Hi, we've got a consumer brand that wants a beginner camera quadcopter for kids of about ten and up and their parents, in their own colours, and we'd make it for them under contract. They plan on 100,000 a year. It's a first drone: it gets flown in living rooms and on dry days in the garden, and it gets crashed. Ready to fly, it has to fit in 320 x 320 mm and 150 mm high, and weigh no more than 180 g. It runs on one 3.7 V lithium cell, draws about 17 W in the hover and flies for 13 minutes (0.22 h) on a charge. It must still climb on a part-used battery.

The brand has already picked the camera, a Wi-Fi module on a 25 x 23 x 1 mm board that takes 1 W at 3.7 V. The user aims it by hand, anywhere from level to at least 40 degrees down, and it stays 15 mm or more off the floor at every angle. The video mustn't show rotor buzz. The craft should survive a half-metre drop onto a hard floor. A child has to get the battery out without tools, with less than 10 N on whatever holds it, and a parent should be able to change a broken blade with a small screwdriver. From across the garden you must be able to tell the front from the back. If a rotor gets caught in something, it has to stop by itself before anything burns.

The maker has the usual toy and small-electronics set-up: plastics and rubber, stamping, wire and bar work, die casting, machining, printing and decorating, board assembly, and a long list of catalogue suppliers. Can you work out a design from that?

# The design

## What 180 g and 13 minutes ask of the rotors

I aim for a nominal 140 g. The estimated pieces add up to more: shells and lenses 54, motors 20, carriers and bushes 6, rotors 17, skids 8, electronics 9, camera 13, pack 32, together 159 g. So I work the loads at 160 g, and landings at the 180 g limit.

- Hover: 0.16 x 9.81 / 4 = 0.39 N per rotor.
- Energy: 1.2 Ah x 3.7 V = 4.4 Wh. With 85% used at 17 W, that is 0.22 h.
- Half-metre drop: 0.18 x 9.81 x 0.5 = 0.88 J, possibly all on one side.

For a given lift, ideal hover power falls as the rotor's diameter grows, so I want the largest discs that the 320 mm square holds comfortably. Rotors of 140 mm on a 150 mm square span 290 mm and leave 10 mm between neighbouring discs.

## Options weighed

| Choice | Taken | Alternative | Why it loses |
|---|---|---|---|
| Rotor size | 140 mm | 65 mm, straight on the motor | Power rises 140/65 = 2.2 times; flight drops to about 6 minutes |
| Drive | 7:1 spur stage | 140 mm, straight on the same motor | The motor gives 1.3 mN m at 2 A; the rotor needs 5.4 |
| Structure | Two shells that form body and arms | Cross frame with a cover | Leads and four gear trains would need covers of their own |
| Legs | Separate skids | Moulded on the lower shell | The shell would reach 90 mm below the seam instead of 43, and a broken leg would scrap it |
| Battery | Slides in from the tail | Hatch in the belly | The camera's mount covers the belly |
| Camera mount | Soft | Rigid | Rotor vibration at 69 Hz goes straight into the picture |

## Four geared drives

The motor is a coreless brushed 8 x 20 mm type, taken at 0.69 mN m per ampere above 0.15 A idle. With 10 and 70 teeth and 90% efficiency:

- Hover needs 5.4 mN m at 4,150 rpm, which takes 1.4 A.
- At 1.8 A the rotor gets 1.65 x 0.69 x 7 x 0.9 = 7.2 mN m.
- At the board's 2 A limit it gets 8 mN m, so lift is 8 / 5.4 = 1.5 times the weight.

At 180 g, hover would take 6.1 mN m, still below 7.2.

Module 0.35 puts the axes 14 mm apart. The tooth load is 8 / 12.25 = 0.65 N on a 2 mm face. One acetal carrier holds both the motor and the rotor's two bronze bushes, so the shells' accuracy doesn't enter the gear mesh. In flight, lift presses the wheel's hub against the lower bush: 0.58 N on 9.3 mm² is 0.06 MPa. The shaft's end stops on the propeller adapter's floor, which sets 0.2 mm of end play without a gauge.

Each motor turns about 1.4² x 0.4 = 0.8 W into heat in its winding. Its tail therefore stands in a turret with four slots.

Each propeller sits on a flatted spigot. The flats carry the torque, so one right-hand screw serves both directions of rotation.

## Shells that are also the arms

Both shells are ABS with a 0.9 mm wall. Closed together, each arm is a tube about 17 mm wide at its neck. Full lift bends the neck by only 0.58 N x 30 mm = 17 N mm; knocks matter more. Sixteen screws enter from below, so none shows on top. The bosses behind the visible skin are only 2.8 mm across and cored to the skin, to limit sink marks.

## Landing and keeping the camera off the floor

The skids put the seam 90 mm above the floor. The camera's lowest point is 17.8 mm up, when it is tilted about 20 degrees. Each leg has a 6 mm tongue in a pocket of the shell, which takes the bending; its screw only keeps it in. Nylon suits the slim runner because it gives before it breaks.

## A steady picture

The camera hangs on four hollow barrels of soft silicone, which should be 15 Shore A and about 0.1 N/mm each. With 12 g, √(400 / 0.012) / 2π = 29 Hz, below the rotors' 69 Hz. The model still has 30 Shore A, about twice as stiff; it would give 41 Hz and pass 55% of the vibration instead of 21%, so the grade must change. Washers 8 mm across are wider than the plate's 7 mm eyes, so they keep the plate captive in a knock.

The tilt is a friction pivot on an M2.5 bolt with a lock nut. At 45 degrees the camera pulls with about 0.12 N x 12 mm = 1.4 N mm. A 10 N clamp on two cheeks holds roughly 2 x 0.2 x 10 x 2.5 = 10 N mm.

## Battery, board and leads

The pack slides into the tail onto a blade plug soldered under the board, so no supply lead has to be plugged in. Its latch is an ABS spring 7.5 mm wide and 1.8 mm thick at the root. About 5 N on the tab frees it, at 5 x 19.6 / 4.05 = 24 MPa.

The board measures each motor's current over a shunt. Firmware, not written yet, is to limit a motor to 2 A, which is also the full rating of its connector, and stop all four when one draws that for 0.3 s at under half duty. The peak is 4 x 2 + 0.4 = 8.4 A, under the cell's 10 A cut-out.

Each arm carries a 24 AWG motor pair and a thinner lamp pair. A comb in the neck pinches both below the seam, and a clip keeps the lamp pair under the gears. Front pods glow blue and rear pods red.

## Pieces and how they are made

At 100,000 a year, moulds suit every plastic shape.

| Piece | Material | Process | What it asks of the shape |
|---|---|---|---|
| Lower shell | ABS | Injection moulding | A slide forms the battery tunnel |
| Upper shell | ABS | Injection moulding | Gate inside the crown, slim ribs |
| Pod lenses | PC | Injection moulding | Two hooks, gate in the dome |
| Carriers | Acetal | Injection moulding | Motor and upper bush bores in one mould half |
| Pinions | PA6 | Injection moulding | Teeth and bore in one half |
| Wheels, adapters | Acetal | Injection moulding | Pin gate in the wheel's back; adapter parted at its foot |
| Propellers, two hands | PP | Injection moulding | Two moulds |
| Skids | PA6 | Injection moulding | Channel open to the inside |
| Pack tray and lid | ABS | Injection moulding | Welded together |
| Camera plate, case, face | ABS | Injection moulding | Side pins form the plate's and the case's pivot bores |
| Dampers | Silicone | Compression moulding | Blown off a core pin |
| Rotor shafts | 420 stainless | Headed, knurled, hardened, ground | Thin top end passes through the bushes |
| Barometer foam | Foam | Die cut | Flat blank |
| Flight and lamp boards | FR4 | Etched and reflowed | Flat outline |

Motors, bushes, cell, connectors, switch, camera module and screws are bought.

## Building and mending it

Lenses, lamp boards and the switch go into the lower shell first. Each drive is built and spun on the bench, then laid in above the lamps. The board goes in and its leads are plugged in and pressed into the combs. The upper shell closes over everything. Skids, camera, propellers and pack follow from outside, so all of these can be replaced without opening the shells. A blade takes one screw.

## Check against the brief

- **320 x 320 x 150 mm:** met without guards, 290 x 290 x 132 mm over the blades; the rings have yet to be fitted into the 15 mm left on each side and the 10 mm between discs.
- **180 g:** to be tested; 140 g nominal and about 160 g by the sum without guards, but these and the larger cell may use up the other 20 g. Weigh the first mouldings with both.
- **3.7 V, 17 W, 13 minutes:** 17 W missed with guards, 13 minutes to be tested; 0.22 h on paper without guards. With them, at 180 g, hover draws about 17 x (180 / 160)^1.5 = 20 W, over the 17 W asked, which only the brand can allow. 13 minutes then call for a larger cell of 20 x 0.22 / (0.85 x 3.7) = 1.4 Ah; at about 9 x 1.4 / 1.2 = 10.5 mm thick it won't go into the pack's 10 mm room, so pack and bay must grow with it.
- **Climb on a part-used battery:** to be tested. I estimate 1.37 times the weight at 3.7 V and 1.25 at 3.5 V. The margin shrinks as the cell empties. At 180 g the figures are 1.22 and 1.11.
- **Camera module:** open; the 25 x 23 mm board fits the 28 x 24 mm room only if its corners are cut away by about 5 x 4 mm, round the case's four screw bosses. The brand must confirm such corners, or the bosses move out and the case grows. Its 1 W is 1 / 3.7 = 0.27 A, on a 1 A connector.
- **Tilt to 40 degrees:** met, with stops at 0 and 45.
- **15 mm off the floor:** met, 17.8 mm at worst, tilted about 20 degrees; the two front barrels sag by about 0.1 / (2 x 0.1) = 0.5 mm, which leaves 17.3.
- **No rotor buzz:** to be tested. At 69 Hz the mount, once its barrels are 15 Shore A, still passes about 1 / ((69/29)² - 1) = 21% of the vibration, and below about 41 Hz it isolates nothing, so a fast descent on slow rotors may show. On barrels this soft the camera also swings further in a knock.
- **Half-metre drop:** to be tested, on one skid and on the camera's front mounts.
- **Battery under 10 N, no tools:** about 5 N on the latch by calculation; to be tested, together with the pull that frees the pack from the blade plug, which isn't in that sum.
- **Blade change:** met, one screw.
- **Front from back:** to be tested; the colours differ, but their range in daylight is unknown.
- **Caught rotor:** the sensing is there; a second transistor has to be added to the board, and firmware to be written and tested, also with a motor's own transistor shorted.
- **100,000 a year:** suited to moulding; cycle times not worked out.
- **The brand's own colours:** open; the shells are drawn white until the brand names its colours.

One trade-off I accept: the turret slots are open, so this is a dry-weather craft.

The blades have no guards, which won't do among children, so that need is missed: each rotor needs a ring round it, within the 15 mm a side and, together with the larger cell, the 20 g still free. How the rings are held on the pods has to be worked out, and a section that stays off the blades when a child pushes it.

The switch turns off the controller, and pull-downs then hold the motors off. Should a motor's transistor fail closed, a blocked motor on a full cell could draw about 4.2 / (0.4 + 0.14) = 7.8 A through its winding and supply, below the cell's cut-out and even the 8 A that all four may draw together. The board therefore needs a second transistor, in the supply that the motors share, that opens with the switch, or when any one motor's shunt reads over 2 A for 0.3 s. Its 5 milliohm would cost about 2% of the lift at 3.7 V.

I haven't put the guards, the larger cell with its pack and bay, the second transistor or the softer barrels in the model that follows. They and the brand's word on the 20 W and on the camera board's corners hold up its release.

design.py (build123d, millimetres) builds the pieces and their assembly, and ends with product, the parts list, where each made piece names the folder of its shop programs. Its other words: bodies: what moves as one, the first standing still; joins: how the copies of a body hold; joints: a tree, each at 0 in the pose drawn; after: joints that move first; holds_by: the pair that keeps a setting, or hand, or load; stops: copies that meet at the end of a range; couples: gears, screws, belts and cables; cables: drawn only; order: each copy with the way it comes from, and how far; show: about six seconds of the product at work; comes_out: pulls right out; limbs: a latch, tab or flap that bends as part of its piece; yearly: how many are made in a year; spec: the ratings, loads, sizes and flows of such a product; drives: what moves each axis; tools: tool points with their payload; balances: it walks, flies, swims or balances. Part 1 of 2:

FILE: design.py
"""Beginner's camera quadcopter: four geared brushed drives in a two-piece shell, on two skids. The front is -y."""

import functools
import math
from bisect import bisect

from build123d import *


# Airframe. Heights are from the seam between the shells; "along" and "across" are measured on an arm from the craft's middle.
SEAM = 90  # above the floor
ROTOR_PITCH = 150
ARM = ROTOR_PITCH / math.sqrt(2)
ARM_ANGLES = {"front left": -45, "rear left": 45, "rear right": 135, "front right": -135}
PROP_ANGLES = {"front left": 41, "rear left": 129, "rear right": 46, "front right": 130}
WALL = 0.9
DRAFT, SHUT_OFF = 0.6, 4  # on walls, and where the mould's halves shut on each other
WALL_ROUND, ROOT_ROUND, RIB_ROUND = WALL / 2, 0.3, 0.25  # in the corners between walls, and at the roots of bosses, rails and ribs
POD_R = 18
UPPER_SPRUE, LOWER_SPRUE, DRILL_POINT = 3.5, 4, 118  # their stubs lie inside the crown and over the camera plate
NOSE, FLANK, TAIL = 43, 35, 37  # the waist between the arms, from the middle
ARM_RIM = [(62, 11), (76, 8.4), (84, 9.8), (90, 12.6), (96, 15.4), (101, 17.3), (ARM, POD_R)]  # along, half width
RIMS = {
    "nose": [(NOSE / math.sqrt(2),) * 2, (35.5, 24.2), (40.5, 17.9), (48, 13.6), *ARM_RIM],
    "flank": [(FLANK / math.sqrt(2),) * 2, (34, 17.6), (46, 13.4), *ARM_RIM],
    "tail": [(TAIL / math.sqrt(2),) * 2, (35, 19), (47, 13.6), *ARM_RIM],
}
BACK = [(0, 24), (30, 21.7), (55, 16), (75, 12.3), (88, 11.3), (ARM, 15.3)]  # along, height
BELLY = [(0, 28), (30, 25.5), (55, 14.5), (75, 10), (88, 10.5), (ARM, 16.8)]  # along, depth
FULLNESS, CHIN_FULLNESS, CHIN_W = 2.1, 1.0, 34  # 2 is an ellipse; the chin and the tail are fuller
RIM_LEAN = 0.03
STATIONS = [*range(0, 76, 4), *(76 + (ARM - 76) * k / 12 for k in range(13))]
LAP_H, LAP_SKIRT, LAP_PLAY = 0.8, 0.4, 0.12

TURRET_BASE, TURRET_TOP = (8, 14, 14.8, 5.8), (24, 11.8, 12.4, 4.6)  # height, length, width, corner
TURRET_EDGE, TURRET_DIMPLE = 1.8, 2
VENT_W, VENT_Z, VENT_FROM = 2, 15.5, 4.3
COLLAR_Z, COLLAR_R, COLLAR_ROOT_R, COLLAR_HOLE, COLLAR_LEAN = 18, 5.6, 5.9, 8.4, 6

KEEL_Z, KEEL_W, KEEL_LEAN, KEEL_FRONT, CHIN_LEAN = -34, 45, 2, -24, 28.4
KEEL_REAR, KEEL_TOP = 35, -4  # its walls run out into the belly below their top
KEEL_CORNERS, KEEL_EDGE = (8, 1.7), 1.5
SOCKET_Z, SOCKET_TOP, SOCKET_R, SOCKET_LEAN = -21.5, -7, 3.4, 6
SOCKET_CORNERS = [(36, 37.8), (42, 38.2), (41.6, 45.6)]
SOCKET_FLOOR = 1.2

# Thread-forming screws: diameter, pilot, clearance, boss
SMALL, SMALL_PILOT, SMALL_CLEAR, SMALL_BOSS = 1.4, 1.1, 1.6, 3.2
LARGE, LARGE_PILOT, LARGE_CLEAR, LARGE_BOSS = 1.7, 1.35, 1.9, 3.6
WELL_D, WELL_FLOOR = 3.2, 1.2
EAR_R, EAR_W, EAR_ANGLES = 15.4, 2.9, (-45, 45)  # the carrier's ears over the pod's two screw wells
NECK_SCREW, ROOT_SCREW = 82, 41  # along the arm
ROOT_JOINT = 10  # the root's well rises this far, so that the boss over it is short enough to be cored to the skin
SPIGOT_D = 3
RIB, SHOW_RIB, SHOW_BOSS = 0.9, 0.45, 2 * SMALL  # ribs and bosses behind the polished skin are slim
MOTOR_LEAD, LAMP_LEAD = 0.9, 0.6  # 24 and 30 AWG, thin-walled
COMB_AT, COMB_Y, COMB_Z, COMB_GAP, MOTOR_SLOT_Z, LAMP_SLOT_Z = 77, 4.2, -1.5, 4, -4, -6.3  # a rib in the arm's neck, with a slot that pinches each pair of leads

# Drive, with its origin on the rotor's axis and +x outward
MODULE, PINION_TEETH, GEAR_TEETH, SHIFT, BACKLASH = 0.35, 10, 70, 0.3, 0.12
GEAR_ADDENDUM, DEDENDUM = 0.9, 1.35  # in modules; the wheel's short tips clear the pinion's roots
MOTOR_X = -MODULE * (PINION_TEETH + GEAR_TEETH) / 2
MOTOR_D, MOTOR_L, MOTOR_NOSE, MOTOR_SHAFT, MOTOR_SHAFT_L = 8, 20, 3, 1, 5  # 8 x 20 coreless motor, its face on the seam's level
MOTOR_CAP = 0.4  # its end cap lies inside the can's rim
MOTOR_KNURL_D, MOTOR_KNURL_L, MOTOR_KNURL_RIDGES, PINION_BORE = 1.06, 3, 10, 0.98
PRESS, KNURL_FIT, PLUG_GRIP = 0.1, 0.06, 0.06  # interference on the diameter
PLATE_T, MOTOR_FLOOR, MOTOR_SEAT, SLEEVE_TOP, PINION_PASS = 1.2, 0.9, 7, 8, 5.6
WEB_HIGH, WEB_LOW, KEEPER_GAP = 8, 3.2, 0.2  # the carrier's webs, and the turret's ribs over the motor
TUBE_D, TUBE_TOP, SKIRT_D, SKIRT_BORE, SKIRT_Z = 5.8, 13, 7.2, 5.4, 3
SHAFT_D, SHAFT_END_D, SHAFT_L, SHAFT_Z, SHAFT_CHAMFER = 2, 1.8, 31, -4, 0.3  # the thin ends let the knurls pass the bushes
SHAFT_KNURLS = [(1, 5), (25.5, 30.5)]  # rolled where gear and adapter grip, 1.9 over their crests
BUSH_D, BUSH_L, BUSH_FLANGE, BUSH_FLANGE_T, BUSH_PLAY, END_PLAY = 4, 3, 5, 0.6, 0.05, 0.2
GEAR_Z, GEAR_W, GEAR_WEB, GEAR_RIM_R, HUB_D, GEAR_HOLES = -3.6, 2, 0.9, 10.8, 4, 6
HUB_L = SKIRT_Z - BUSH_FLANGE_T - END_PLAY / 2 - GEAR_Z
JOURNAL = (GEAR_Z + HUB_L - SHAFT_Z, 24.5)  # along the shaft; the gear stops on its lower shoulder
PINION_Z, PINION_W = -MOTOR_SHAFT_L, 3.6
ADAPTER_Z, ADAPTER_D, ADAPTER_GRIP = TUBE_TOP + BUSH_FLANGE_T + END_PLAY / 2, 5, 6
ADAPTER_SOCKET = SHAFT_Z + SHAFT_L - ADAPTER_Z  # the shaft's end stops on its floor, which sets the end play
ADAPTER_FLOOR, ADAPTER_VENT = 1.4, 1
KEY_D, KEY_FLATS, KEY_L, KEY_PLAY = 4.5, 3.7, 10, 0.12

# Propeller, with its origin at the foot of its stem; the adapter's flats drive it, and its screw only holds it down
STEM_Z, STEM_D, BLADE_Z, PROP_RECESS = 23, 7.1, 16.5, 4.4
PROP_FLOOR = 1.2
PROP_R, LEAD_EDGE, CAMBER = 70, 6.4, 0.015
TRAIL_EDGE = [(6, -LEAD_EDGE), (23, -15.3), (PROP_R, -5.4)]
BLADE_CORNERS = (6, 3, 6.5, 4.5)  # root, widest chord, trailing tip, leading tip
BLADE_ROWS = [(0, 0, 1.4), (6, 0.25, 1.3), (14, 0.35, 1.1), (23, 0.36, 1), (45, 0.32, 0.85), (72, 0.27, 0.8)]  # radius, slope, thickness

# Pod lens and lamp board
LENS_R, LENS_LOW_Z, LENS_EDGE_Z = 11.5, -18, -15
LENS_T, LENS_PLAY, LENS_SEAT_Z = 1.1, 0.15, -11.5
HOOK_W, HOOK_Z, HOOK_BARB, HOOK_RAMP = 4, -5.9, 0.55, 1.5
BRIDGE_W, LAMP_WINDOW, LAMP_BOARD, LAMP_PEG_X, LAMP_PEG_D = 10, (10.6, 6.6), (18, 9, 0.8), 7, 1.4
LAMP_Z, LAMP_CORNER = LENS_SEAT_Z + WALL, 1
LAMP_PADS = [(-3.6, -1.3), (-3.6, 1.3)]
LENS_KEY = 1.3  # four teeth on the rim straddle the bridge and keep the hooks on their lugs
CLIP_X, CLIP_Y, CLIP_L, CLIP_REACH, CLIP_GAP = -10.1, -3.5, 1.2, 2.6, 1.5  # holds the lamp's leads down under the gears

# Skid, with heights from the floor; of nylon, to bear a hard landing on its slim runner
SKID_TOP, SKID_X, SKID_SPLAY, SKID_WALL = SEAM + SOCKET_Z, 39.7, 5.2, 1.1
SKID_ROWS = [  # y, z, width, thickness, wall
    (0, 6.6, 5.8, 4.6, 1.4), (20, 6.2, 5.8, 4.3, 1.4), (37.5, 5.6, 6, 4.2, 1.1), (45, 8, 6.2, 4.2, 1.1), (48.3, 15.5, 6.2, 4.2, 1.1),
    (48.7, 27, 6.3, 4.4, 1.1), (47.3, 42, 7.3, 5, 1.1), (44.6, 56, 9.6, 5.5, 1.1), (41.2, 70.5, 13.2, 5.9, 1.1)]
FOOT_Y, FOOT_L, FOOT_T = 35.5, 7, 3.2
SKID_RIB, SKID_RIBS = 0.9, [(-18, 6, 0), (0, 6, 0), (18, 6, 0), (-48.5, 31, 90), (48.5, 31, 90)]  # across the channel: y, z, angle
TONGUE_W, TONGUE_H, TONGUE_PLAY, SKID_TAB_T = 3.6, 6, 0.04, 2.4  # the tongue takes the leg's bending, and the tab's screw keeps it in

# Battery pack and its bay
PACK_W, PACK_H, PACK_FRONT, PACK_REAR, PACK_CORNER, BAY_PLAY = 33, 11.8, -20, 40, 3, 0.2
PACK_Z, TRAY_WALL, TRAY_EDGE = KEEL_Z + WALL + 0.1, WALL, 0.6
CELL, CELL_Y = (30, 50, 9), 13
LATCH_X, LATCH_Z, LATCH_ROOT, LATCH_FOOT, LATCH_END = -20, 3.4, 18.8, 2.6, 42.5
LATCH_T, LATCH_TIP_T, LATCH_BARB, LATCH_RAMP = 1.8, 1.3, 1.4, 4.5  # about 5 N on its tab free the barb
LATCH_ROUNDS = (1, 0.8)  # where its foot meets the tray's wall, in front and behind
LATCH_CATCH, LATCH_SWING = KEEL_REAR - WALL - 0.1, 7.2
GRIP_END, GRIP_T, GRIP_RIB, GRIP_PITCH = 45, 1.4, 0.5, 2  # the ribbed ear opposite the latch
CONTACT_Z, CONTACT_PITCH, BLADE = 6.5, 5, (0.6, 4.5, 3)
FUNNEL, SOCKET_FLOAT = (0.8, 1.2), 0.3  # the socket's mouths gather the blades, and it floats to meet them
PACK_SOCKET, PACK_SOCKET_NOSE, PARTITION = (12, 4), (9.5, 3), (14, 1.15)
INLET_BODY, INLET_Z, INLET_RIB, INLET_GUIDE_Z = (11, 4), PACK_Z + 3.5, 1.5, PACK_Z + 9  # the blade plug hangs under the board, its ribs in the shell's guides
BAY_X, BAY_TOP, LUG_X, LUG_L, LUG_T = PACK_W / 2 + BAY_PLAY, PACK_Z + PACK_H + BAY_PLAY, 12.8, 6, 1.3
RAIL_T, LEAD_IN, TUNNEL_Y, SLIDE_DRAFT = 1.1, 1.4, 10.5, 0.5  # floor, sides and roof rails guide the pack from the tail to TUNNEL_Y

# Flight board, its sockets and the switch
BOARD, BOARD_Z, BOARD_CORNER, BOARD_HOLES, BOARD_HOLE_D = (38, 46, 0.8), -15, 3, (30, 28), 1.7
BUTTRESS_REACH = 2.5  # past the keel's wall
MOTOR_SOCKET_AT, LAMP_SOCKET_AT = (13.5, 19.4), (7, 19.6)
CAMERA_SOCKET_AT, SWITCH_SOCKET_AT, BAROMETER_AT, AERIAL_AT = (16, 0), (-16, 0), (-6.5, -5), (0, 20.5)
SUPPLY_PADS = [(side * CONTACT_PITCH / 2, PACK_FRONT - 1) for side in (-1, 1)]
PH, ZH, PICO = (2, 3.9, 4.5, 6), (1.5, 3, 3.5, 4.5), (1.25, 3, 3.2, 4.2)  # JST PH, JST ZH and Molex PicoBlade: pitch, ends, depth, height
AERIAL_D, AERIAL_L = 0.8, 31  # a quarter wave at 2.4 GHz
FOAM, FOAM_CORNER = (6, 6, 4), 1
SLIDE_SWITCH_L = 8.5  # body length along the travel
SLIDE_SWITCH_W = 3.7  # body width
SLIDE_SWITCH_H = 3.5  # body height, along the lever
SLIDE_SWITCH_TURN = 0  # 0: lever up from the board, 90: lever level with the board
SLIDE_SWITCH_MID = 1.75  # height of the body's middle above the board
SLIDE_SWITCH_LEVER = 4  # how far the lever stands out
SLIDE_SWITCH_LEVER_X = 2  # lever size along the travel
SLIDE_SWITCH_LEVER_Y = 1.5  # lever size across
SLIDE_SWITCH_TRAVEL = 2  # travel from one position to the next
SLIDE_SWITCH_WAYS = 2  # positions
SLIDE_SWITCH_PINS = [[-2.5, 0], [0, 0], [2.5, 0]]  # pins' places on the board, x and y
SLIDE_SWITCH_PEGS = []  # x of the frame's solder legs, if it has them
SLIDE_SWITCH_PIN = 0.6  # pin width
SWITCH_X, SWITCH_Z = -33.5, -1.2  # in the seam of the right flank
BELLY_SOCKET_AT, BELLY_POCKET, BELLY_LEDGE, RECEPTACLE_TAIL = (19.4, 4.5), (3.4, 5.7), 1.2, 3  # for a 3-pole PicoBlade receptacle
BELLY_ROOF = KEEL_Z + PICO[3] + RECEPTACLE_TAIL

# Camera and its mount
DAMPER_X, DAMPER_YS = 19.5, (-17.5, 18.5)
DAMPER_D, DAMPER_H, DAMPER_TOP_D = 10, 8.8, 8.2
DAMPER_WAIST, DAMPER_WALL, DAMPER_LIP, DAMPER_HUB, DAMPER_GRIP = 7, 0.5, 1, 0.7, 0.2
POST_D, WASHER_D, WASHER_T = 3.4, DAMPER_WAIST + 1, 0.4  # a post of the belly runs down through each damper; its screw's washer carries the damper's foot and is too wide for the plate's eye
MOUNT_Z, MOUNT_T, MOUNT_EYE = -37.5, 1.2, 11
SPINE_T, SPINE_W, PLATE_BAR = 1.2, 2.6, 7  # ribs carry a knock on the camera back to the dampers
FRONT_RIB_Y, FRONT_RIB_L, PLATE_ROUND = -15, 31, 3  # a rib runs out to the front eyes, which bear most of a hard landing, and the arms' roots are rounded
PIVOT_Y, PIVOT_Z, PIVOT_DROP = -10, -41.5, 3.7
TILT = 45
KNUCKLE_D, KNUCKLE_L, KNUCKLE_POCKET, CHEEK_T = 7, 17, 7.4, 2
PIVOT_BOLT, PIVOT_BOLT_L, PIVOT_HOLE = 2.5, 25, 2.7  # M2.5, with a lock nut that sets the tilt's friction
CASE_W, CASE_H, CASE_REAR, CASE_FRONT, CASE_CORNER = 30, 26, 7, -5.6, 1.5  # from the pivot
CASE_WALL, FACE_WALL, LEAD_HOLE, LEAD_Z = 0.9, 1.1, (6.2, 3.6), 6  # the lead's plug, 5.5 by 3, passes straight through its window
CASE_Z = -PIVOT_DROP - CASE_H / 2
BEZEL, BEZEL_CORNER, FACE_Y, STUD_PITCH = 24, 3, -10.5, 18.8
BEZEL_SLOT, BROW = (15, 2), (14, 5.2, 2)  # the slot in the bezel's top, and the block over it: width, height, depth
RING_D, RING_W, RING_H, EYE_D = 21, 1.6, 0.5, 6
MODULE_BOARD, MODULE_Y, LENS_BARREL = (25, 1, 23), 2, 9

UP = (Align.CENTER, Align.CENTER, Align.MIN)
DOWN = (Align.CENTER, Align.CENTER, Align.MAX)
ARMS = [Rot(0, 0, angle) for angle in ARM_ANGLES.values()]
PODS = [arm * Pos(ARM, 0, 0) for arm in ARMS]
QUARTERS = [(1, -1), (1, 1), (-1, 1), (-1, -1)]
EARS = [(EAR_R * math.cos(math.radians(a)), EAR_R * math.sin(math.radians(a))) for a in EAR_ANGLES]
SHELL_SCREWS = [*((x, y, 0) for x, y in EARS), (NECK_SCREW - ARM, 0, 0), (ROOT_SCREW - ARM, 0, ROOT_JOINT)]  # with the height of each well's top
DAMPERS = [(side * DAMPER_X, y) for y in DAMPER_YS for side in (-1, 1)]
BOARD_POSTS = [(i * BOARD_HOLES[0] / 2, j * BOARD_HOLES[1] / 2) for i, j in QUARTERS]
STUDS = [(i * STUD_PITCH / 2, CASE_Z + j * STUD_PITCH / 2) for i, j in QUARTERS]


def slope(degrees):
    return math.tan(math.radians(degrees))


def fair(rows, start=0.0, end=0.0):
    """The cubic spline through rows of (x, y), with the given slopes at its ends."""
    xs, ys = zip(*rows)
    steps = [b - a for a, b in zip(xs, xs[1:])]
    rates = [(b - a) / h for a, b, h in zip(ys, ys[1:], steps)]
    slopes = [start, *rates[1:], end]
    for _ in range(40):
        for k in range(1, len(steps)):
            slopes[k] = (steps[k] * (3 * rates[k - 1] - slopes[k - 1]) + steps[k - 1] * (3 * rates[k] - slopes[k + 1])) / (2 * (steps[k - 1] + steps[k]))

    def value(x):
        k = min(max(bisect(xs, x) - 1, 0), len(steps) - 1)
        t = (x - xs[k]) / steps[k]
        return (1 - t) ** 2 * ((1 + 2 * t) * ys[k] + t * steps[k] * slopes[k]) + t * t * ((3 - 2 * t) * ys[k + 1] + (t - 1) * steps[k] * slopes[k + 1])

    return value


def peg(d, x, y, z0, z1, draft=DRAFT):
    """A round boss or core pin, d across at z0 and wider by its draft toward z1."""
    height = abs(z1 - z0)
    plane = Plane((x, y, z0), z_dir=(0, 0, z1 - z0))
    return Solid.make_cone(d / 2, d / 2 + height * slope(draft), height, plane) if draft else Solid.make_cylinder(d / 2, height, plane)


def blade(x0, x1, y0, y1, z0, z1, draft=DRAFT):
    """A rib or a blade of the tool, to size at z0 and wider by its draft toward z1; one draft, or one each for x0, x1, y0 and y1."""
    left, right, front, rear = (abs(z1 - z0) * slope(angle) for angle in (draft if isinstance(draft, tuple) else 4 * [draft]))
    tip = [(x0, y0, z0), (x1, y0, z0), (x1, y1, z0), (x0, y1, z0)]
    root = [(x0 - left, y0 - front, z1), (x1 + right, y0 - front, z1), (x1 + right, y1 + rear, z1), (x0 - left, y1 + rear, z1)]
    sides = [(tip[k - 1], tip[k], root[k], root[k - 1]) for k in range(4)]
    return Solid(Shell([Face(Wire.make_polygon(corners)) for corners in (tip, root, *sides)]))


def sprue_stub(d, z):
    """What the drill leaves of a sprue that hung from the face at z."""
    height = d / 2 / slope(DRILL_POINT / 2)
    return peg(d - 0.1, 0, 0, z - height, z + WALL / 2) - Solid.make_cone(d / 2, 0, height, Plane((0, 0, z - height - 0.05)))


def each(places, shapes):
    return [place * shape for place in places for shape in shapes]


def blend(shapes, radius, mode=Mode.ADD):
    """Joins the shapes to the part that is being built, or cuts them from it, and rounds the corners where they meet it."""
    add(shapes, mode=mode)
    fillet(edges(Select.NEW), radius)


def pillars(d, along, z0, z1, draft=DRAFT):
    """A round boss on the middle line of each arm."""
    return [arm * Pos(along, 0) * Rot(0, 0, math.copysign(90, i * j * (z0 - z1))) * peg(d, 0, 0, z0, z1, draft) for arm, (i, j) in zip(ARMS, QUARTERS)]


def handed(shapes):
    """The shapes in each pod, mirrored in every second one."""
    return [pod * (shape if i * j < 0 else shape.mirror(Plane.XZ)) for pod, (i, j) in zip(PODS, QUARTERS) for shape in shapes]


@functools.cache
def half_arm(rim, side):
    """Rows of points on one side of an arm, each from the spine to the rim, above (side 1) or below (-1) the seam."""
    half_width, height, waist = fair(RIMS[rim], start=-1), fair(BACK if side > 0 else BELLY), RIMS[rim][0][0]

    def measures(along, across):
        """How far out a point lies, which section it is on, and how far it lies to the side; near the middle the sections curve into the next arm's."""
        w = min(max((along - 40) / 45, 0), 1)
        curve = (1 - w * w * (3 - 2 * w)) * across**2
        out = math.sqrt(along**2 + curve)
        return out, along**2 - curve, along * across / max(out, 1e-9)

    def point(along, across, on_rim):
        out, section, aside = measures(along, across)
        low, high = waist, ARM
        for _ in range(36):
            middle = (low + high) / 2
            low, high = (middle, high) if measures(middle, half_width(middle))[1] < section else (low, middle)
        share = 1 if on_rim else min(aside / measures(low, half_width(low))[2], 1)
        x = (along + across if rim == "flank" else along - across) / math.sqrt(2)
        power = FULLNESS + (side < 0) * CHIN_FULLNESS * max(1 - (x / CHIN_W) ** 2, 0) ** 3
        lean = RIM_LEAN ** (1 / (power - 1))
        rise = ((1 - share**power * (1 - lean**power)) ** (1 / power) - lean) / (1 - lean)
        return Vector(along, across, 0 if on_rim else side * height(out) * rise)

    rows = []
    for spine in STATIONS:
        edge = spine + waist * max(1 - spine / 76, 0) ** 2
        shares = [math.sin(math.pi / 2 * k / 10) for k in range(11)]
        rows.append([point(spine + (edge - spine) * q, half_width(edge) * q, k == 10) for k, q in enumerate(shares)])
    return rows


def half_sections(rim, side, inset, hand):
    """The section curves of one side of an arm, moved in by inset."""
    rows, curves = half_arm(rim, side), []
    for i, row in enumerate(rows):
        before, after, points = rows[max(i - 1, 0)], rows[min(i + 1, len(rows) - 1)], []
        for k, p in enumerate(row):
            along = Vector(1, -1, 0) if i == 0 else Vector(1, 0, 0) if i == len(rows) - 1 else (after[k] - p).normalized() + (p - before[k]).normalized()
            across = Vector(0, 1, 0) if k == 0 else Vector(0, 0, -side) if k == 10 else (row[k + 1] - p).normalized() + (p - row[k - 1]).normalized()
            q = p - along.cross(across).normalized() * inset * side
            points.append(Vector(q.X, hand * q.Y, q.Z))
        curves.append(Edge.make_spline(points, parameters=list(range(11))))
    return curves


@functools.cache
def skin(side, inset=0.0):
    """The body, arms and pods above or below the seam as one solid."""
    faces = []
    for rim, angle, hand in (("nose", ARM_ANGLES["front left"], -1), ("tail", ARM_ANGLES["rear left"], 1)):
        inner, outer = half_sections(rim, side, inset, hand), half_sections("flank", side, inset, -hand)
        arm = Shell.make_loft([Wire([a.reversed(), b]) for a, b in zip(inner, outer)])
        pod = Face.revolve((outer if hand > 0 else inner)[-1], 180, Axis((ARM, 0, 0), (0, 0, 1)))
        left = [face.rotate(Axis.Z, angle) for face in (*arm.faces(), pod)]
        faces += left + [face.mirror(Plane.YZ) for face in left]
    dome = Shell(faces)
    seam = Wire([e for e in dome.edges() if abs((e @ 0.5).Z) < 1e-4 and e.length > 1])
    return Solid(Shell([*dome.faces(), Face(seam)]))


def lap(side, inset, height):
    """The seam's outline moved in by inset, standing height above the seam."""
    return Solid.extrude(skin(side, inset).faces().filter_by(GeomType.PLANE)[0], (0, 0, height))


def turret(inset):
    """The motor's turret and the low collar that runs from it round the propeller's stem."""
    with BuildPart() as tower:
        for (z, length, width, corner), drop in ((TURRET_BASE, 3 * inset), (TURRET_TOP, inset)):
            with BuildSketch(Plane.XY.offset(z - drop)):
                with Locations((MOTOR_X, 0)):
                    RectangleRounded(length - 2 * inset, width - 2 * inset, corner - inset)
        loft()
        fillet(tower.edges().group_by(Axis.Z)[-1], TURRET_EDGE - inset)
    with BuildPart() as collar:
        for z in (TURRET_BASE[0] + 1 - inset, COLLAR_Z - inset):
            grow = (COLLAR_Z - z) * slope(COLLAR_LEAN) - inset
            with BuildSketch(Plane.XY.offset(z)):
                with BuildLine():
                    root, tip = COLLAR_ROOT_R + grow / 2 - inset / 2, COLLAR_R + grow
                    Polyline((0, tip), (MOTOR_X, root), (MOTOR_X, -root), (0, -tip))
                    ThreePointArc((0, -tip), (tip, 0), (0, tip))
                make_face()
        loft()
        fillet(collar.edges().group_by(Axis.Z)[-1].sort_by(Axis.X)[1:], 1 - inset * 0.7)
        add(tower.part)
    return collar.part


def ear_boss(d, z0, z1):
    """A boss at a carrier's ear, drawn out into the pod's wall."""
    with BuildPart() as boss:
        with BuildSketch(Plane.XY.offset(z0)):
            SlotCenterPoint((EAR_R + 2, 0), (EAR_R, 0), d)
        extrude(amount=z1 - z0, taper=-DRAFT)
    return [Rot(0, 0, angle) * boss.part for angle in EAR_ANGLES]


@functools.cache
def upper_outside():
    with BuildPart() as body:
        add(skin(1))
        blend(each(PODS, [turret(0)]), WALL_ROUND)
    return body.part


@functools.cache
def upper_room():
    roof, neck = BACK[0][1], NECK_SCREW - ARM
    fins = blade(neck - SHOW_RIB / 2, neck + SHOW_RIB / 2, -2.3, 2.3, PLATE_T, roof, SLIDE_DRAFT)  # hold the carrier's tail down
    bosses = [*each(PODS, ear_boss(SHOW_BOSS, PLATE_T, roof)), *pillars(SHOW_BOSS, NECK_SCREW, PLATE_T, roof, SLIDE_DRAFT), *pillars(SHOW_BOSS, ROOT_SCREW, ROOT_JOINT, roof, SLIDE_DRAFT)]
    pilots = [peg(SMALL_PILOT, x, y, roof + 1, 0, 0.1) for x, y, _ in SHELL_SCREWS]
    keeper = blade(-FLANK - 1, SWITCH_X + SLIDE_SWITCH_H, -SHOW_RIB / 2, SHOW_RIB / 2, SWITCH_Z + SLIDE_SWITCH_W / 2 + 0.4, roof, SLIDE_DRAFT)
    motor_keepers = [blade(MOTOR_X - SHOW_RIB / 2, MOTOR_X + SHOW_RIB / 2, *sorted((side * (MOTOR_D / 2 - 1.2), side * MOTOR_D)), MOTOR_L + KEEPER_GAP, roof) for side in (-1, 1)]
    with BuildPart() as room:
        add(skin(1, WALL))
        add(each(PODS, [turret(WALL)]))
        cores = [pilot & room.part for pilot in each(PODS, pilots)]
        blend(bosses, ROOT_ROUND, Mode.SUBTRACT)
        add([*each(PODS, [fins, *motor_keepers]), keeper], mode=Mode.SUBTRACT)
        add(cores)
    return room.part


def upper_groove():
    """The rebate in the upper shell's rim, which takes the lower shell's lip."""
    return lap(1, LAP_SKIRT, LAP_H + 0.1)


@functools.cache
def upper_openings():
    """The stem's hole, the turret's four vents and the dimple between them."""
    with BuildPart() as vent:
        with BuildSketch(Plane.YZ.offset(VENT_FROM)):
            with BuildLine():
                wide = VENT_W / 2 + 0.2
                Polyline((-VENT_W / 2, VENT_Z + VENT_W / 2), (-wide, TURRET_TOP[0] + 1), (wide, TURRET_TOP[0] + 1), (VENT_W / 2, VENT_Z + VENT_W / 2))
                ThreePointArc((VENT_W / 2, VENT_Z + VENT_W / 2), (0, VENT_Z), (-VENT_W / 2, VENT_Z + VENT_W / 2))
            make_face()
        extrude(amount=5)
    outboard = vent.part & Pos(0, 0, COLLAR_Z + 0.6) * Solid.make_cylinder(10, 10)
    vents = [Pos(MOTOR_X, 0, 0) * Rot(0, 0, a) * (outboard if abs(a) < 90 else vent.part) for a in (-135, -45, 45, 135)]
    dimple = peg(TURRET_DIMPLE, MOTOR_X, 0, TURRET_TOP[0] - 0.2, TURRET_TOP[0] + 1, 20)
    return each(PODS, [*vents, dimple, peg(COLLAR_HOLE, 0, 0, COLLAR_Z - 2, COLLAR_Z + 1)])


def make_upper_shell():
    with BuildPart() as shell:
        add(upper_outside())
        add(upper_room(), mode=Mode.SUBTRACT)
        add(upper_groove(), mode=Mode.SUBTRACT)
        add(upper_openings(), mode=Mode.SUBTRACT)
        add(sprue_stub(UPPER_SPRUE, BACK[0][1] - WALL))
    return shell.part


def keel(inset):
    """The battery bay's box under the belly, with its sloping chin."""
    with BuildPart() as box:
        for z in (KEEL_Z + inset, KEEL_TOP + inset):
            rise = z - KEEL_Z
            half, rear = KEEL_W / 2 + rise * slope(KEEL_LEAN) - inset, KEEL_REAR + rise * slope(KEEL_LEAN) - inset
            front = KEEL_FRONT - rise * slope(CHIN_LEAN) + 1.15 * inset
            with BuildSketch(Plane.XY.offset(z)) as plan:
                Polygon((-half, front), (half, front), (half, rear), (-half, rear), align=None)
                fillet(plan.vertices().group_by(Axis.Y)[0], KEEL_CORNERS[0] - inset)
                fillet(plan.vertices().group_by(Axis.Y)[-1], KEEL_CORNERS[1] - inset)
        loft()
        fillet(box.edges().group_by(Axis.Z)[0], KEEL_EDGE - inset)
    return box.part


def skid_sockets(inset):
    with BuildPart() as socket:
        for z in (SOCKET_Z + SOCKET_FLOOR * bool(inset), SOCKET_TOP + inset):
            with BuildSketch(Plane.XY.offset(z)):
                Polygon(*SOCKET_CORNERS, align=None)
                offset(amount=SOCKET_R + (z - SOCKET_Z) * slope(SOCKET_LEAN) - inset)
        loft()
        mirror(about=Plane.XZ)
        mirror(about=Plane.YZ)
    return socket.solids()


@functools.cache
def lower_outside():
    with BuildPart() as body:
        add(skin(-1))
        blend([keel(0), *skid_sockets(0)], WALL_ROUND)
        blend([peg(POST_D, x, y, KEEL_Z - DAMPER_H, KEEL_Z + WALL / 2) for x, y in DAMPERS], ROOT_ROUND)
    return body.part


def lower_lip():
    return lap(-1, LAP_SKIRT + LAP_PLAY, LAP_H)


def lower_risers():
    """What stands above the seam: the spigots that locate the carriers, and the root screws' wells."""
    top = WELL_D + 2 * WALL - 2 * ROOT_JOINT * slope(DRAFT)
    return [*pillars(SPIGOT_D - 0.1, NECK_SCREW, PLATE_T, 0, 2), *pillars(top, ROOT_SCREW, ROOT_JOINT, 0)]


def tongue(grow, z0, z1):
    """The tongue on a skid's leg, grown all round, and tapering from z0 to z1."""
    with BuildPart() as spigot:
        with BuildSketch(Plane.XY.offset(z0)):
            a, b = (Vector(corner) for corner in SOCKET_CORNERS[1:])
            SlotCenterPoint((a + b) / 2, b, TONGUE_W + 2 * grow)
        extrude(amount=z1 - z0, taper=DRAFT)
    return spigot.part


def both_sides(shape):
    return [shape, shape.mirror(Plane.YZ)]


def in_corners(shape):
    return [half for side in both_sides(shape) for half in (side, side.mirror(Plane.XZ))]


def comb():
    """A rib across the arm; its slots have flared mouths and pinch the motor's and the lamp's pair, and the gap between them lets their fingers give."""
    x, top = COMB_AT - ARM, COMB_Z
    with BuildPart() as rib:
        add(blade(x - RIB / 2, x + RIB / 2, -POD_R, POD_R, top, -16))
        with BuildSketch(Plane.YZ.offset(x)):
            for y, lead, floor in ((COMB_Y, MOTOR_LEAD, MOTOR_SLOT_Z), (-COMB_Y, LAMP_LEAD, LAMP_SLOT_Z)):
                side = [(lead, floor), (lead + 0.03, top - 1), (lead + 0.9, top + 0.5)]
                Polygon(*((y + u, z) for u, z in side), *((y - u, z) for u, z in side[::-1]), align=None)
            Polygon((COMB_GAP / 2 - 0.2, LAMP_SLOT_Z), (COMB_GAP / 2, top + 0.5), (-COMB_GAP / 2, top + 0.5), (0.2 - COMB_GAP / 2, LAMP_SLOT_Z), align=None)
        extrude(amount=RIB, both=True, mode=Mode.SUBTRACT)
    return rib.part


def lens_seat():
    """The pod's floor, with the lugs for the lens's hooks, the lamp's pegs and the clip for its leads."""
    with BuildPart() as seat:
        with Locations((0, 0, LAMP_Z)):
            Cylinder(POD_R - 2, 10, align=DOWN)
        with BuildSketch(Plane.XY.offset(LAMP_Z)):
            Circle(LENS_R + LENS_PLAY + WALL)
            Circle(LENS_R + LENS_PLAY, mode=Mode.SUBTRACT)
            Rectangle(HOOK_W + 2, 2 * POD_R, mode=Mode.INTERSECT)
        extrude(amount=HOOK_Z - 0.1 - LAMP_Z, taper=DRAFT)
        add([peg(LAMP_PEG_D - 0.05, side * LAMP_PEG_X, 0, LAMP_Z + 1.4, LAMP_Z) for side in (-1, 1)])
        add(blade(CLIP_X - CLIP_L / 2, CLIP_X + CLIP_L / 2, CLIP_Y - WALL, CLIP_Y + CLIP_REACH, LAMP_Z + CLIP_GAP + WALL, LAMP_Z))
    return seat.part


def arm_fittings():
    """Each arm's four screw wells and its comb."""
    well = WELL_D + 2 * WALL
    return [*handed([*ear_boss(well, 0, -14), comb()]), *pillars(well, NECK_SCREW, 0, -14), *pillars(well, ROOT_SCREW, 0, -26)]


def lug_block(outer):
    """The block under a front lug, out to outer. Its ends and its inner side lean, so that the window under the lug shuts off on them."""
    y = -BOARD_HOLES[1] / 2
    return blade(LUG_X, outer, y - LUG_L / 2, y + LUG_L / 2, BAY_TOP + LUG_T, KEEL_Z - 1, (SHUT_OFF, DRAFT, SHUT_OFF, SHUT_OFF))


def belly_block(x0, x1, rear):
    """A block round the camera's socket. Its front leans, so that the pocket's open end shuts off on it; the lead's plug passes there."""
    return blade(x0, x1, BELLY_SOCKET_AT[1] - BELLY_POCKET[1] / 2, rear, BELLY_ROOF + WALL, KEEL_Z - 1, (DRAFT, DRAFT, SHUT_OFF, DRAFT))


def bay_rails():
    """The blocks of the two rear rails."""
    return both_sides(blade(LUG_X, BAY_X + RAIL_T, BOARD_HOLES[1] / 2 - LUG_L / 2, KEEL_REAR + 1, BAY_TOP + LUG_T, KEEL_Z - 1))


def kerb():
    """The low wall that leads the pack from a rail to a lug, on its strip of the floor."""
    floor, y = KEEL_Z + WALL, BOARD_HOLES[1] / 2
    with BuildPart() as wall:
        add(blade(BAY_X - WALL, BAY_X + 2 * WALL, -y - 1, y + 1, floor, KEEL_Z))
        blend([blade(BAY_X + 0.05, BAY_X + WALL - 0.1, -y, y, PACK_Z + 3, floor - WALL / 2)], RIB_ROUND)
    return wall.part


def buttresses():
    """A rib from each of the board's posts to the belly."""
    x, y = BOARD_POSTS[1]
    return in_corners(blade(x, KEEL_W / 2 + BUTTRESS_REACH, y - RIB / 2, y + RIB / 2, BOARD_Z - 3, KEEL_Z - 1))


def plug_guide():
    """A channel on the chin's wall for one rib of the blade plug."""
    deep, inner, back = KEEL_Z - 1, INLET_BODY[0] / 2 + 0.15, PACK_FRONT - INLET_BODY[1] - 0.15
    outer, front = inner + INLET_RIB, back + INLET_RIB + 0.3
    return blade(outer, outer + RIB, KEEL_FRONT - 6, front + RIB, INLET_GUIDE_Z, deep) + [blade(inner, outer + RIB / 2, y, y + RIB, INLET_GUIDE_Z, deep) for y in (back - RIB, front)]


def lower_fittings():
    """The small fittings inside the lower shell: lens seats, the bay's kerbs and floor, the board's posts, the tongues' pockets, the switch's cradle and the camera socket's block."""
    deep = KEEL_Z - 1
    bay = [*both_sides(kerb()), blade(-BAY_X - RAIL_T / 2, BAY_X + RAIL_T / 2, TUNNEL_Y - 0.5, KEEL_REAR + 1, PACK_Z, deep)]
    bay += [peg(SMALL_BOSS, *post, BOARD_Z, BAY_TOP + 1) for post in BOARD_POSTS]
    pocket = tongue(SOCKET_R - TONGUE_W / 2 + 0.4, SOCKET_Z, SOCKET_Z + TONGUE_H + 0.2 + WALL) & blade(SKID_X - WALL, ARM, 0, ARM, 0, deep)
    sockets = in_corners(pocket + peg(LARGE_BOSS, *SOCKET_CORNERS[0], SOCKET_Z + 4, SOCKET_Z))
    back, half = SWITCH_X + SLIDE_SWITCH_H + 0.15, SLIDE_SWITCH_L / 2 + 0.15
    cradle = [blade(-FLANK - 1, back + WALL, *sorted((i * half, i * (half + WALL))), 0, -24) + blade(back, back + WALL, *sorted((i * (half - 1.2), i * (half + WALL))), 0, -24) for i in (-1, 1)]
    cradle.append(blade(-FLANK - 1, back - 0.5, -WALL / 2, WALL / 2, SWITCH_Z - SLIDE_SWITCH_W / 2, -24))
    return [*handed([lens_seat()]), *bay, *sockets, *cradle, belly_block(BAY_X + 0.1, KEEL_W / 2, BELLY_SOCKET_AT[1] + BELLY_POCKET[1] / 2 + WALL)]


def lower_pins():
    """What is sunk from above: the screws' pilot holes and the notch for the switch's lever."""
    pilots = [peg(SMALL_PILOT, x, y, BAY_TOP + 1, BOARD_Z + 1, 0.2) for x, y in BOARD_POSTS]
    pilots += [peg(LARGE_PILOT, x, y, KEEL_Z - DAMPER_H - 1, KEEL_Z + 2, 0.2) for x, y in DAMPERS]
    pilots += [peg(LARGE_PILOT, i * SOCKET_CORNERS[0][0], j * SOCKET_CORNERS[0][1], SOCKET_Z - 1, SOCKET_Z + 5, 0.2) for i, j in QUARTERS]
    lever = blade(-FLANK - 1, SWITCH_X + 0.5, -(SLIDE_SWITCH_LEVER_X + SLIDE_SWITCH_TRAVEL + 1) / 2, (SLIDE_SWITCH_LEVER_X + SLIDE_SWITCH_TRAVEL + 1) / 2, SWITCH_Z - SLIDE_SWITCH_LEVER_Y / 2 - 0.4, 1.5)
    return [*pilots, lever]


@functools.cache
def lower_room():
    with BuildPart() as room:
        add(skin(-1, WALL))
        blend(arm_fittings(), ROOT_ROUND, Mode.SUBTRACT)
        add([keel(WALL), *skid_sockets(WALL)])
        blend(bay_rails(), ROOT_ROUND, Mode.SUBTRACT)
        add(both_sides(lug_block(BAY_X + WALL)), mode=Mode.SUBTRACT)
        fillet([e for e in edges(Select.NEW) if abs(e.center().X) > BAY_X + WALL], ROOT_ROUND)  # outboard only: the pack slides on the floor round the lugs' windows
        blend(buttresses(), RIB_ROUND, Mode.SUBTRACT)
        blend(both_sides(plug_guide()), ROOT_ROUND, Mode.SUBTRACT)
        add(lower_fittings(), mode=Mode.SUBTRACT)
        add(lap(-1, WALL, 2))
        add(lower_pins())
    return room.part


@functools.cache
def lower_openings():
    """What is sunk from below: screw wells, lens recesses and their windows, the front lugs' windows, the tongues' pockets and the camera socket's pocket."""
    deep = KEEL_Z - 1
    wells = [peg(WELL_D, x, y, z - WELL_FLOOR, -28, SLIDE_DRAFT) + peg(SMALL_CLEAR, x, y, z + PLATE_T + 0.5, z - WELL_FLOOR) for x, y, z in SHELL_SCREWS]
    with BuildPart() as recess:
        add(peg(2 * (LENS_R + LENS_PLAY), 0, 0, LAMP_Z, -20))
        with BuildSketch(Plane.XY.offset(LENS_SEAT_Z)):
            Rectangle(2 * POD_R, BRIDGE_W)
            RectangleRounded(*LAMP_WINDOW, 1, mode=Mode.SUBTRACT)
        extrude(amount=6, taper=-DRAFT, mode=Mode.SUBTRACT)
        add(blade(CLIP_X - CLIP_L / 2 - 0.1, CLIP_X + CLIP_L / 2 + 0.1, CLIP_Y, CLIP_Y + CLIP_REACH + 0.3, LAMP_Z + CLIP_GAP, LENS_SEAT_Z - 1))
    with BuildPart() as window:  # its top gives the lug a lead-in of 30 degrees
        front, rear = -BOARD_HOLES[1] / 2 - LUG_L / 2, -BOARD_HOLES[1] / 2 + LUG_L / 2
        with BuildSketch(Plane.YZ.offset(LUG_X - 1)):
            Polygon((front - 2, deep), (rear + 2, deep), (rear + 2, BAY_TOP + LEAD_IN * slope(30)), (rear, BAY_TOP + LEAD_IN * slope(30)), (rear - LEAD_IN, BAY_TOP), (front - 2, BAY_TOP), align=None)
        extrude(amount=LUG_L, both=True)
        add(lug_block(BAY_X), mode=Mode.INTERSECT)
    tongues = tongue(TONGUE_PLAY, SOCKET_Z, SOCKET_Z + TONGUE_H + 0.2)
    (x, y), (w, l) = BELLY_SOCKET_AT, BELLY_POCKET
    pocket = belly_block(x - w / 2, x + w / 2, y + l / 2) - blade(x - w, x + w, y + l / 2 - BELLY_LEDGE, y + l, BELLY_ROOF, BELLY_ROOF + 2 * WALL)
    return [*handed([*wells, recess.part]), *both_sides(window.part), *in_corners(tongues), pocket]


def bay_mouth(reach=KEEL_REAR + 4):
    """The tunnel through which the pack and its latch slide, from the tail to the end of the rails."""
    low = PACK_Z + LATCH_Z - 0.4
    with BuildPart() as mouth:
        for x0, x1, z0, z1, y in ((-BAY_X, BAY_X, PACK_Z, BAY_TOP, TUNNEL_Y), (LATCH_X - 0.1, 0, low, BAY_TOP, LATCH_ROOT - 0.6)):
            bar = Rot(-90, 0, 0) * blade(x0, x1, -z1, -z0, y, reach, SLIDE_DRAFT)
            add(bar.fillet(WALL_ROUND, bar.edges().filter_by(Axis.Y, tolerance=2)))
    return mouth.part


def make_lower_shell():
    with BuildPart() as shell:
        add(lower_outside())
        add(lower_lip())
        add(lower_room(), mode=Mode.SUBTRACT)
        add([*lower_risers(), sprue_stub(LOWER_SPRUE, KEEL_Z)])
        add([*lower_openings(), bay_mouth()], mode=Mode.SUBTRACT)
    return shell.part


def make_pod_lens():
    sphere = (LENS_R**2 + (LENS_EDGE_Z - LENS_LOW_Z) ** 2) / (2 * (LENS_EDGE_Z - LENS_LOW_Z))
    bore = LENS_R - LENS_T
    with BuildPart() as lens:
        with BuildSketch(Plane.XZ) as section:
            with BuildLine():
                inner_z = LENS_LOW_Z + sphere - math.sqrt((sphere - LENS_T) ** 2 - bore**2)
                RadiusArc((0, LENS_LOW_Z), (LENS_R, LENS_EDGE_Z), -sphere)
                Polyline((LENS_R, LENS_EDGE_Z), (LENS_R + 0.03, LENS_SEAT_Z), (bore + 0.03, LENS_SEAT_Z), (bore, inner_z))
                RadiusArc((bore, inner_z), (0, LENS_LOW_Z + LENS_T), sphere - LENS_T)
                Line((0, LENS_LOW_Z + LENS_T), (0, LENS_LOW_Z))
            make_face()
            fillet(section.vertices().sort_by_distance((bore, inner_z, 0))[0], LENS_T / 2)
            fillet(section.vertices().sort_by_distance((LENS_R, LENS_EDGE_Z, 0))[0], LENS_T)
        revolve(axis=Axis.Z)
        add(lens_hooks())
        with BuildSketch(Plane.XY.offset(LENS_SEAT_Z)):
            Circle(LENS_R + 0.03)
            Circle(bore + 0.03, mode=Mode.SUBTRACT)
            Rectangle(2 * POD_R, BRIDGE_W + 2 * LENS_PLAY + 2 * LENS_KEY, mode=Mode.INTERSECT)
            Rectangle(2 * POD_R, BRIDGE_W + 2 * LENS_PLAY, mode=Mode.SUBTRACT)
        extrude(amount=LENS_KEY, taper=1)
    return lens.part


def lens_hooks():
    """Two hooks that snap over the lugs of the lens's seat."""
    outer, inner = LENS_R + 0.03, LENS_R - LENS_T + 0.03
    with BuildPart() as hooks:
        with BuildSketch(Plane.XZ):
            Polygon((inner, LENS_SEAT_Z), (outer, LENS_SEAT_Z), (outer + 0.05, HOOK_Z), (outer + HOOK_BARB, HOOK_Z), (outer + HOOK_BARB, HOOK_Z + 0.3), (outer - 0.1, HOOK_Z + HOOK_RAMP), (inner + 0.2, HOOK_Z + HOOK_RAMP), align=None)
        revolve(axis=Axis.Z)
        with BuildSketch(Plane.XZ):
            with BuildLine():
                FilletPolyline((HOOK_W / 2, HOOK_Z + 2), (HOOK_W / 2 + 0.1, LENS_SEAT_Z), (HOOK_W, LENS_SEAT_Z), radius=LENS_T / 2)
                Polyline((HOOK_W, LENS_SEAT_Z), (HOOK_W, LENS_SEAT_Z - 1), (0, LENS_SEAT_Z - 1), (0, HOOK_Z + 2), (HOOK_W / 2, HOOK_Z + 2))
            make_face()
            mirror(about=Plane.YZ)
        extrude(amount=POD_R, both=True, mode=Mode.INTERSECT)
    return hooks.part


def make_carrier():
    tail, sleeve = (NECK_SCREW - ARM, 0), MOTOR_D + 2 * WALL
    with BuildPart() as web:
        with BuildSketch(Plane.XZ):
            Polygon((2, PLATE_T), (EAR_R - 2, PLATE_T), (EAR_R - 2.1, WEB_LOW), (2, WEB_HIGH), align=None)
        extrude(amount=RIB, both=True)
        add(blade(0, POD_R, -RIB / 2, RIB / 2, WEB_HIGH, PLATE_T), mode=Mode.INTERSECT)
    with BuildPart() as carrier:
        with BuildSketch():
            for x, y in EARS:
                SlotCenterPoint((x / 2, y / 2), (x, y), EAR_W)
            with Locations(*EARS):
                Circle(SMALL_CLEAR / 2 + 1)
            Circle(POD_R - WALL - 0.15, mode=Mode.INTERSECT)
            SlotCenterPoint(((tail[0] + MOTOR_X) / 2, 0), tail, 5)
            SlotCenterPoint((MOTOR_X / 2, 0), (0, 0), 4)
            Circle(SKIRT_D / 2 + 0.3)
            with Locations((MOTOR_X, 0)):
                Circle(sleeve / 2 + 0.3)
        extrude(amount=PLATE_T)
        add([peg(sleeve, MOTOR_X, 0, SLEEVE_TOP, PLATE_T), peg(sleeve - 0.6, MOTOR_X, 0, -MOTOR_FLOOR, 0, 15), peg(TUBE_D, 0, 0, TUBE_TOP, PLATE_T), peg(SKIRT_D, 0, 0, SKIRT_Z + 1, PLATE_T)])
        add(blade(MOTOR_X, 0, -RIB / 2, RIB / 2, SLEEVE_TOP - 1, PLATE_T))
        add([blade(tail[0] + 2.4, MOTOR_X, -RIB / 2, RIB / 2, WEB_LOW, PLATE_T), *(Rot(0, 0, angle) * web.part for angle in EAR_ANGLES)])
        with Locations((MOTOR_X, 0, 0)):  # seat of the motor's 8 mm can
            Cylinder((MOTOR_D - PRESS) / 2, MOTOR_SEAT, align=UP, mode=Mode.SUBTRACT)
            Hole(PINION_PASS / 2)
        seat = BUSH_L - BUSH_FLANGE_T + 0.3
        add([peg(BUSH_D - PRESS, 0, 0, SKIRT_Z, SKIRT_Z + seat, 0), peg(BUSH_D - PRESS, 0, 0, TUBE_TOP, TUBE_TOP - seat, 0), peg(BUSH_D - 0.6, 0, 0, SKIRT_Z, TUBE_TOP)], mode=Mode.SUBTRACT)
        add([peg(SKIRT_BORE, 0, 0, SKIRT_Z, 0), peg(MOTOR_D - PRESS, MOTOR_X, 0, MOTOR_SEAT, SLEEVE_TOP, 8)], mode=Mode.SUBTRACT)
        add([peg(BUSH_D - PRESS, 0, 0, TUBE_TOP - 0.4, TUBE_TOP, 30), peg(BUSH_D - PRESS, 0, 0, SKIRT_Z + 0.4, SKIRT_Z, 30)], mode=Mode.SUBTRACT)
        with Locations(*EARS):
            Hole(SMALL_CLEAR / 2)
        with Locations(tail):
            Hole(SPIGOT_D / 2 + 0.03)
    return carrier.part


def gear_outline(teeth, shift, addendum=1, backlash=0):
    """Involute teeth of 20 degrees, the first on +x."""
    pitch, angle = MODULE * teeth / 2, math.radians(20)
    base, tip, root = pitch * math.cos(angle), pitch + MODULE * (addendum + shift), pitch - MODULE * (DEDENDUM - shift)
    involute = lambda r: math.tan(a := math.acos(min(base / r, 1))) - a
    half = lambda r: (MODULE * (math.pi / 2 + 2 * shift * math.tan(angle)) - backlash) / (2 * pitch) + involute(pitch) - involute(r)
    foot = root + MODULE / 4
    start = max(base, foot)
    with BuildSketch() as outline:
        with BuildLine():
            for k in range(teeth):
                at = lambda r, side, k=k: (r * math.cos(a := 2 * math.pi * k / teeth + side * half(r)), r * math.sin(a))
                for side in (-1, 1):
                    ThreePointArc(*(at(r, side) for r in (start, (start + tip) / 2, tip)))
                    if start > foot:
                        Line(at(foot, side), at(start, side))
                Line(at(tip, -1), at(tip, 1))
                ThreePointArc(at(foot, 1), at(root, 0, k + 0.5), at(foot, -1, k + 1))
        make_face()
    return outline.sketch


def make_main_gear():
    with BuildPart() as gear:
        extrude(gear_outline(GEAR_TEETH, -SHIFT, GEAR_ADDENDUM, BACKLASH), amount=GEAR_W, dir=(0, 0, 1))
        add(peg(2 * GEAR_RIM_R, 0, 0, GEAR_WEB, GEAR_W, 3), mode=Mode.SUBTRACT)
        add(peg(HUB_D, 0, 0, HUB_L, 0))
        fillet(gear.edges().filter_by_position(Axis.Z, GEAR_WEB - 0.01, GEAR_WEB + 0.01), ROOT_ROUND)
        with BuildSketch():
            with PolarLocations(6.8, GEAR_HOLES):
                Ellipse(2.9, 2.3)
        extrude(amount=GEAR_WEB, mode=Mode.SUBTRACT)
        Hole((SHAFT_END_D - KNURL_FIT) / 2)
        add(peg(SHAFT_END_D - KNURL_FIT, 0, 0, HUB_L - 0.3, HUB_L, 15), mode=Mode.SUBTRACT)
    return gear.part

def make_pinion():
    with BuildPart() as pinion:
        extrude(gear_outline(PINION_TEETH, SHIFT), amount=PINION_W, dir=(0, 0, 1))
        Hole(PINION_BORE / 2)
        add(peg(PINION_BORE, 0, 0, PINION_W - 0.3, PINION_W, 30), mode=Mode.SUBTRACT)
    return pinion.part


def make_rotor_shaft():
    with BuildPart() as shaft:
        Cylinder(SHAFT_END_D / 2, SHAFT_L, align=UP)
        chamfer(shaft.edges().filter_by(GeomType.CIRCLE), SHAFT_CHAMFER)
        with Locations((0, 0, JOURNAL[0])):
            Cylinder(SHAFT_D / 2, JOURNAL[1] - JOURNAL[0], align=UP)
    return shaft.part


def make_bush():
    with BuildPart() as bush:
        Cylinder(BUSH_FLANGE / 2, BUSH_FLANGE_T, align=UP)
        Cylinder(BUSH_D / 2, BUSH_L - BUSH_FLANGE_T, align=DOWN)
        chamfer(bush.edges().group_by(Axis.Z)[0], 0.2)
        Hole((SHAFT_D + BUSH_PLAY) / 2)
    return bush.part


def key(play, z):
    """The flatted spigot that drives the propeller, from z up."""
    with BuildPart() as spigot:
        with BuildSketch(Plane.XY.offset(z)):
            Circle((KEY_D + play) / 2)
            Rectangle(2 * KEY_D, KEY_FLATS + play, mode=Mode.INTERSECT)
        extrude(amount=KEY_L, taper=DRAFT)
    return spigot.part


def make_adapter():
    shoulder = STEM_Z - ADAPTER_Z
    with BuildPart() as adapter:
        add([peg(ADAPTER_D - 0.1, 0, 0, shoulder, 0), key(0, shoulder)])
        chamfer(adapter.edges().group_by(Axis.Z)[-1], 0.3)
        cone = SHAFT_CHAMFER - KNURL_FIT / 2
        Cylinder((SHAFT_END_D - KNURL_FIT) / 2, ADAPTER_SOCKET - cone, align=UP, mode=Mode.SUBTRACT)
        add(peg(SHAFT_END_D - 2 * SHAFT_CHAMFER, 0, 0, ADAPTER_SOCKET, ADAPTER_SOCKET - cone, 45), mode=Mode.SUBTRACT)
        add([peg(SHAFT_D - KNURL_FIT, 0, 0, ADAPTER_SOCKET - ADAPTER_GRIP, 0), peg(SHAFT_D, 0, 0, 0.4, 0, 30)], mode=Mode.SUBTRACT)
        add(peg(LARGE_PILOT, 0, 0, ADAPTER_SOCKET + ADAPTER_FLOOR, shoulder + KEY_L, 0), mode=Mode.SUBTRACT)
        Hole(ADAPTER_VENT / 2)
    return adapter.part


def blade_line(x, lift, reach=18):
    """The blade's cambered section at x: its middle line, or its upper (lift 1) or lower (-1) face."""
    tilt = fair([row[:2] for row in BLADE_ROWS], start=0.05)(min(abs(x), BLADE_ROWS[-1][0])) * math.copysign(1, x)
    thick = fair([row[::2] for row in BLADE_ROWS])(min(abs(x), BLADE_ROWS[-1][0]))
    ys = [reach * k / 3 for k in range(-3, 4)]
    return Edge.make_spline([Vector(x, y, BLADE_Z + tilt * y - CAMBER * y * y + lift * thick / 2 * math.hypot(1, tilt - 2 * CAMBER * y) * (1 - 0.25 * (y / 18) ** 2)) for y in ys], parameters=list(range(7)))


BLADE_STATIONS = [side * x for side, xs in ((-1, (76, 64, 52, 41, 31, 23, 16, 10.5, 6, 2.5)), (1, (0, 2.5, 6, 10.5, 16, 23, 31, 41, 52, 64, 76))) for x in xs]


@functools.cache
def make_propeller_ccw():
    sections = []
    for x in BLADE_STATIONS:
        upper, lower = blade_line(x, 1), blade_line(x, -1)
        sections.append(Wire([upper, Edge.make_line(upper @ 1, lower @ 1), lower, Edge.make_line(lower @ 0, upper @ 0)]))
    half = [*TRAIL_EDGE, (PROP_R, LEAD_EDGE)]
    with BuildPart() as propeller:
        with BuildSketch() as plan:
            Polygon(*half, *((-x, -y) for x, y in half), align=None)
            for (x, y), radius in zip(half, BLADE_CORNERS):
                fillet([v for v in plan.vertices() if abs(abs(v.X) - x) < 1e-3 and abs(v.Y * math.copysign(1, v.X) - y) < 1e-3], radius)
        extrude(amount=2 * BLADE_Z)
        add(Solid.make_loft(sections), mode=Mode.INTERSECT)
        add(peg(STEM_D, 0, 0, 0, BLADE_Z - 0.1))
        add([key(KEY_PLAY, 0), peg(PROP_RECESS - 0.1, 0, 0, KEY_L + PROP_FLOOR, BLADE_Z + 2)], mode=Mode.SUBTRACT)
        add(peg(LARGE_CLEAR, 0, 0, KEY_L - 1, KEY_L + 2), mode=Mode.SUBTRACT)
    return propeller.part


def make_propeller_cw():
    with BuildPart() as propeller:
        add(make_propeller_ccw())
        mirror(about=Plane.XZ, mode=Mode.REPLACE)
    return propeller.part


def skid_face(z):
    """The x of the skid's flat inner face at the height z."""
    return SKID_X + (SKID_TOP - z) * slope(SKID_SPLAY)


def skid_bow(hollow):
    """Both legs and the runner as one bar of D section, or the hollow of the channel in it."""
    rows = [(-y, *rest) for y, *rest in SKID_ROWS[:0:-1]] + SKID_ROWS
    run = [0]
    for a, b in zip(rows, rows[1:]):
        run.append(run[-1] + math.dist(a[:2], b[:2]))
    lead = [(rows[1][k] - rows[0][k]) / run[1] for k in range(5)]
    y, z, width, thick, wall = (fair([(s, row[k]) for s, row in zip(run, rows)], lead[k], lead[k] * (-1 if k else 1)) for k in range(5))
    sections = []
    for i in range(61):
        s = run[-1] * i / 60
        inset = wall(s) if hollow else 0
        across = Vector(0, z(s + 0.1) - z(s - 0.1), y(s - 0.1) - y(s + 0.1)).normalized()
        points = []
        for k in range(9):
            cos, sin = math.cos(math.pi * k / 8), abs(math.sin(math.pi * k / 8))
            p = Vector(0, y(s), z(s)) + across * ((width(s) / 2 - inset) * math.copysign(abs(cos) ** 0.85, cos) * (1 - 0.04 * sin))
            points.append(p + Vector(skid_face(p.Z) - inset / 2 + (thick(s) - inset / 2) * sin, 0, 0))
        sections.append(Wire([Edge.make_spline(points, parameters=list(range(9))), Edge.make_line(points[-1], points[0])]))
    return Solid.make_loft(sections)


def skid_tabs():
    """The screw tab at the top of each leg."""
    (x, y) = SOCKET_CORNERS[0]
    with BuildPart() as tabs:
        with BuildSketch(Plane.XZ.offset(-y)):
            Polygon((x - 3, SKID_TOP), (x - 3, SKID_TOP - SKID_TAB_T + 0.05), (SKID_X + 1.5, SKID_TOP - SKID_TAB_T - 0.1), (SKID_X + 1.5, SKID_TOP), align=None)
        extrude(amount=8, both=True)
        with BuildSketch(Plane.XY.offset(SKID_TOP)):
            Polygon((x, y), (SKID_X + 0.5, y - 0.1), (SKID_X + 0.5, y + 2), align=None)
            offset(amount=2.1)
        extrude(amount=-SKID_TAB_T - 1, mode=Mode.INTERSECT)
        mirror(about=Plane.XZ)
    return tabs.part


def skid_feet(inset):
    with BuildPart() as feet:
        with BuildSketch(Plane.YZ.offset(skid_face(2) + 0.15 - inset)):
            with Locations((-FOOT_Y, 0), (FOOT_Y, 0)):
                with Locations((0, 2 - 1.3 * inset)):
                    RectangleRounded(FOOT_L - 2 * inset, 4, 0.8)
        extrude(amount=FOOT_T, taper=1)
    return feet.part
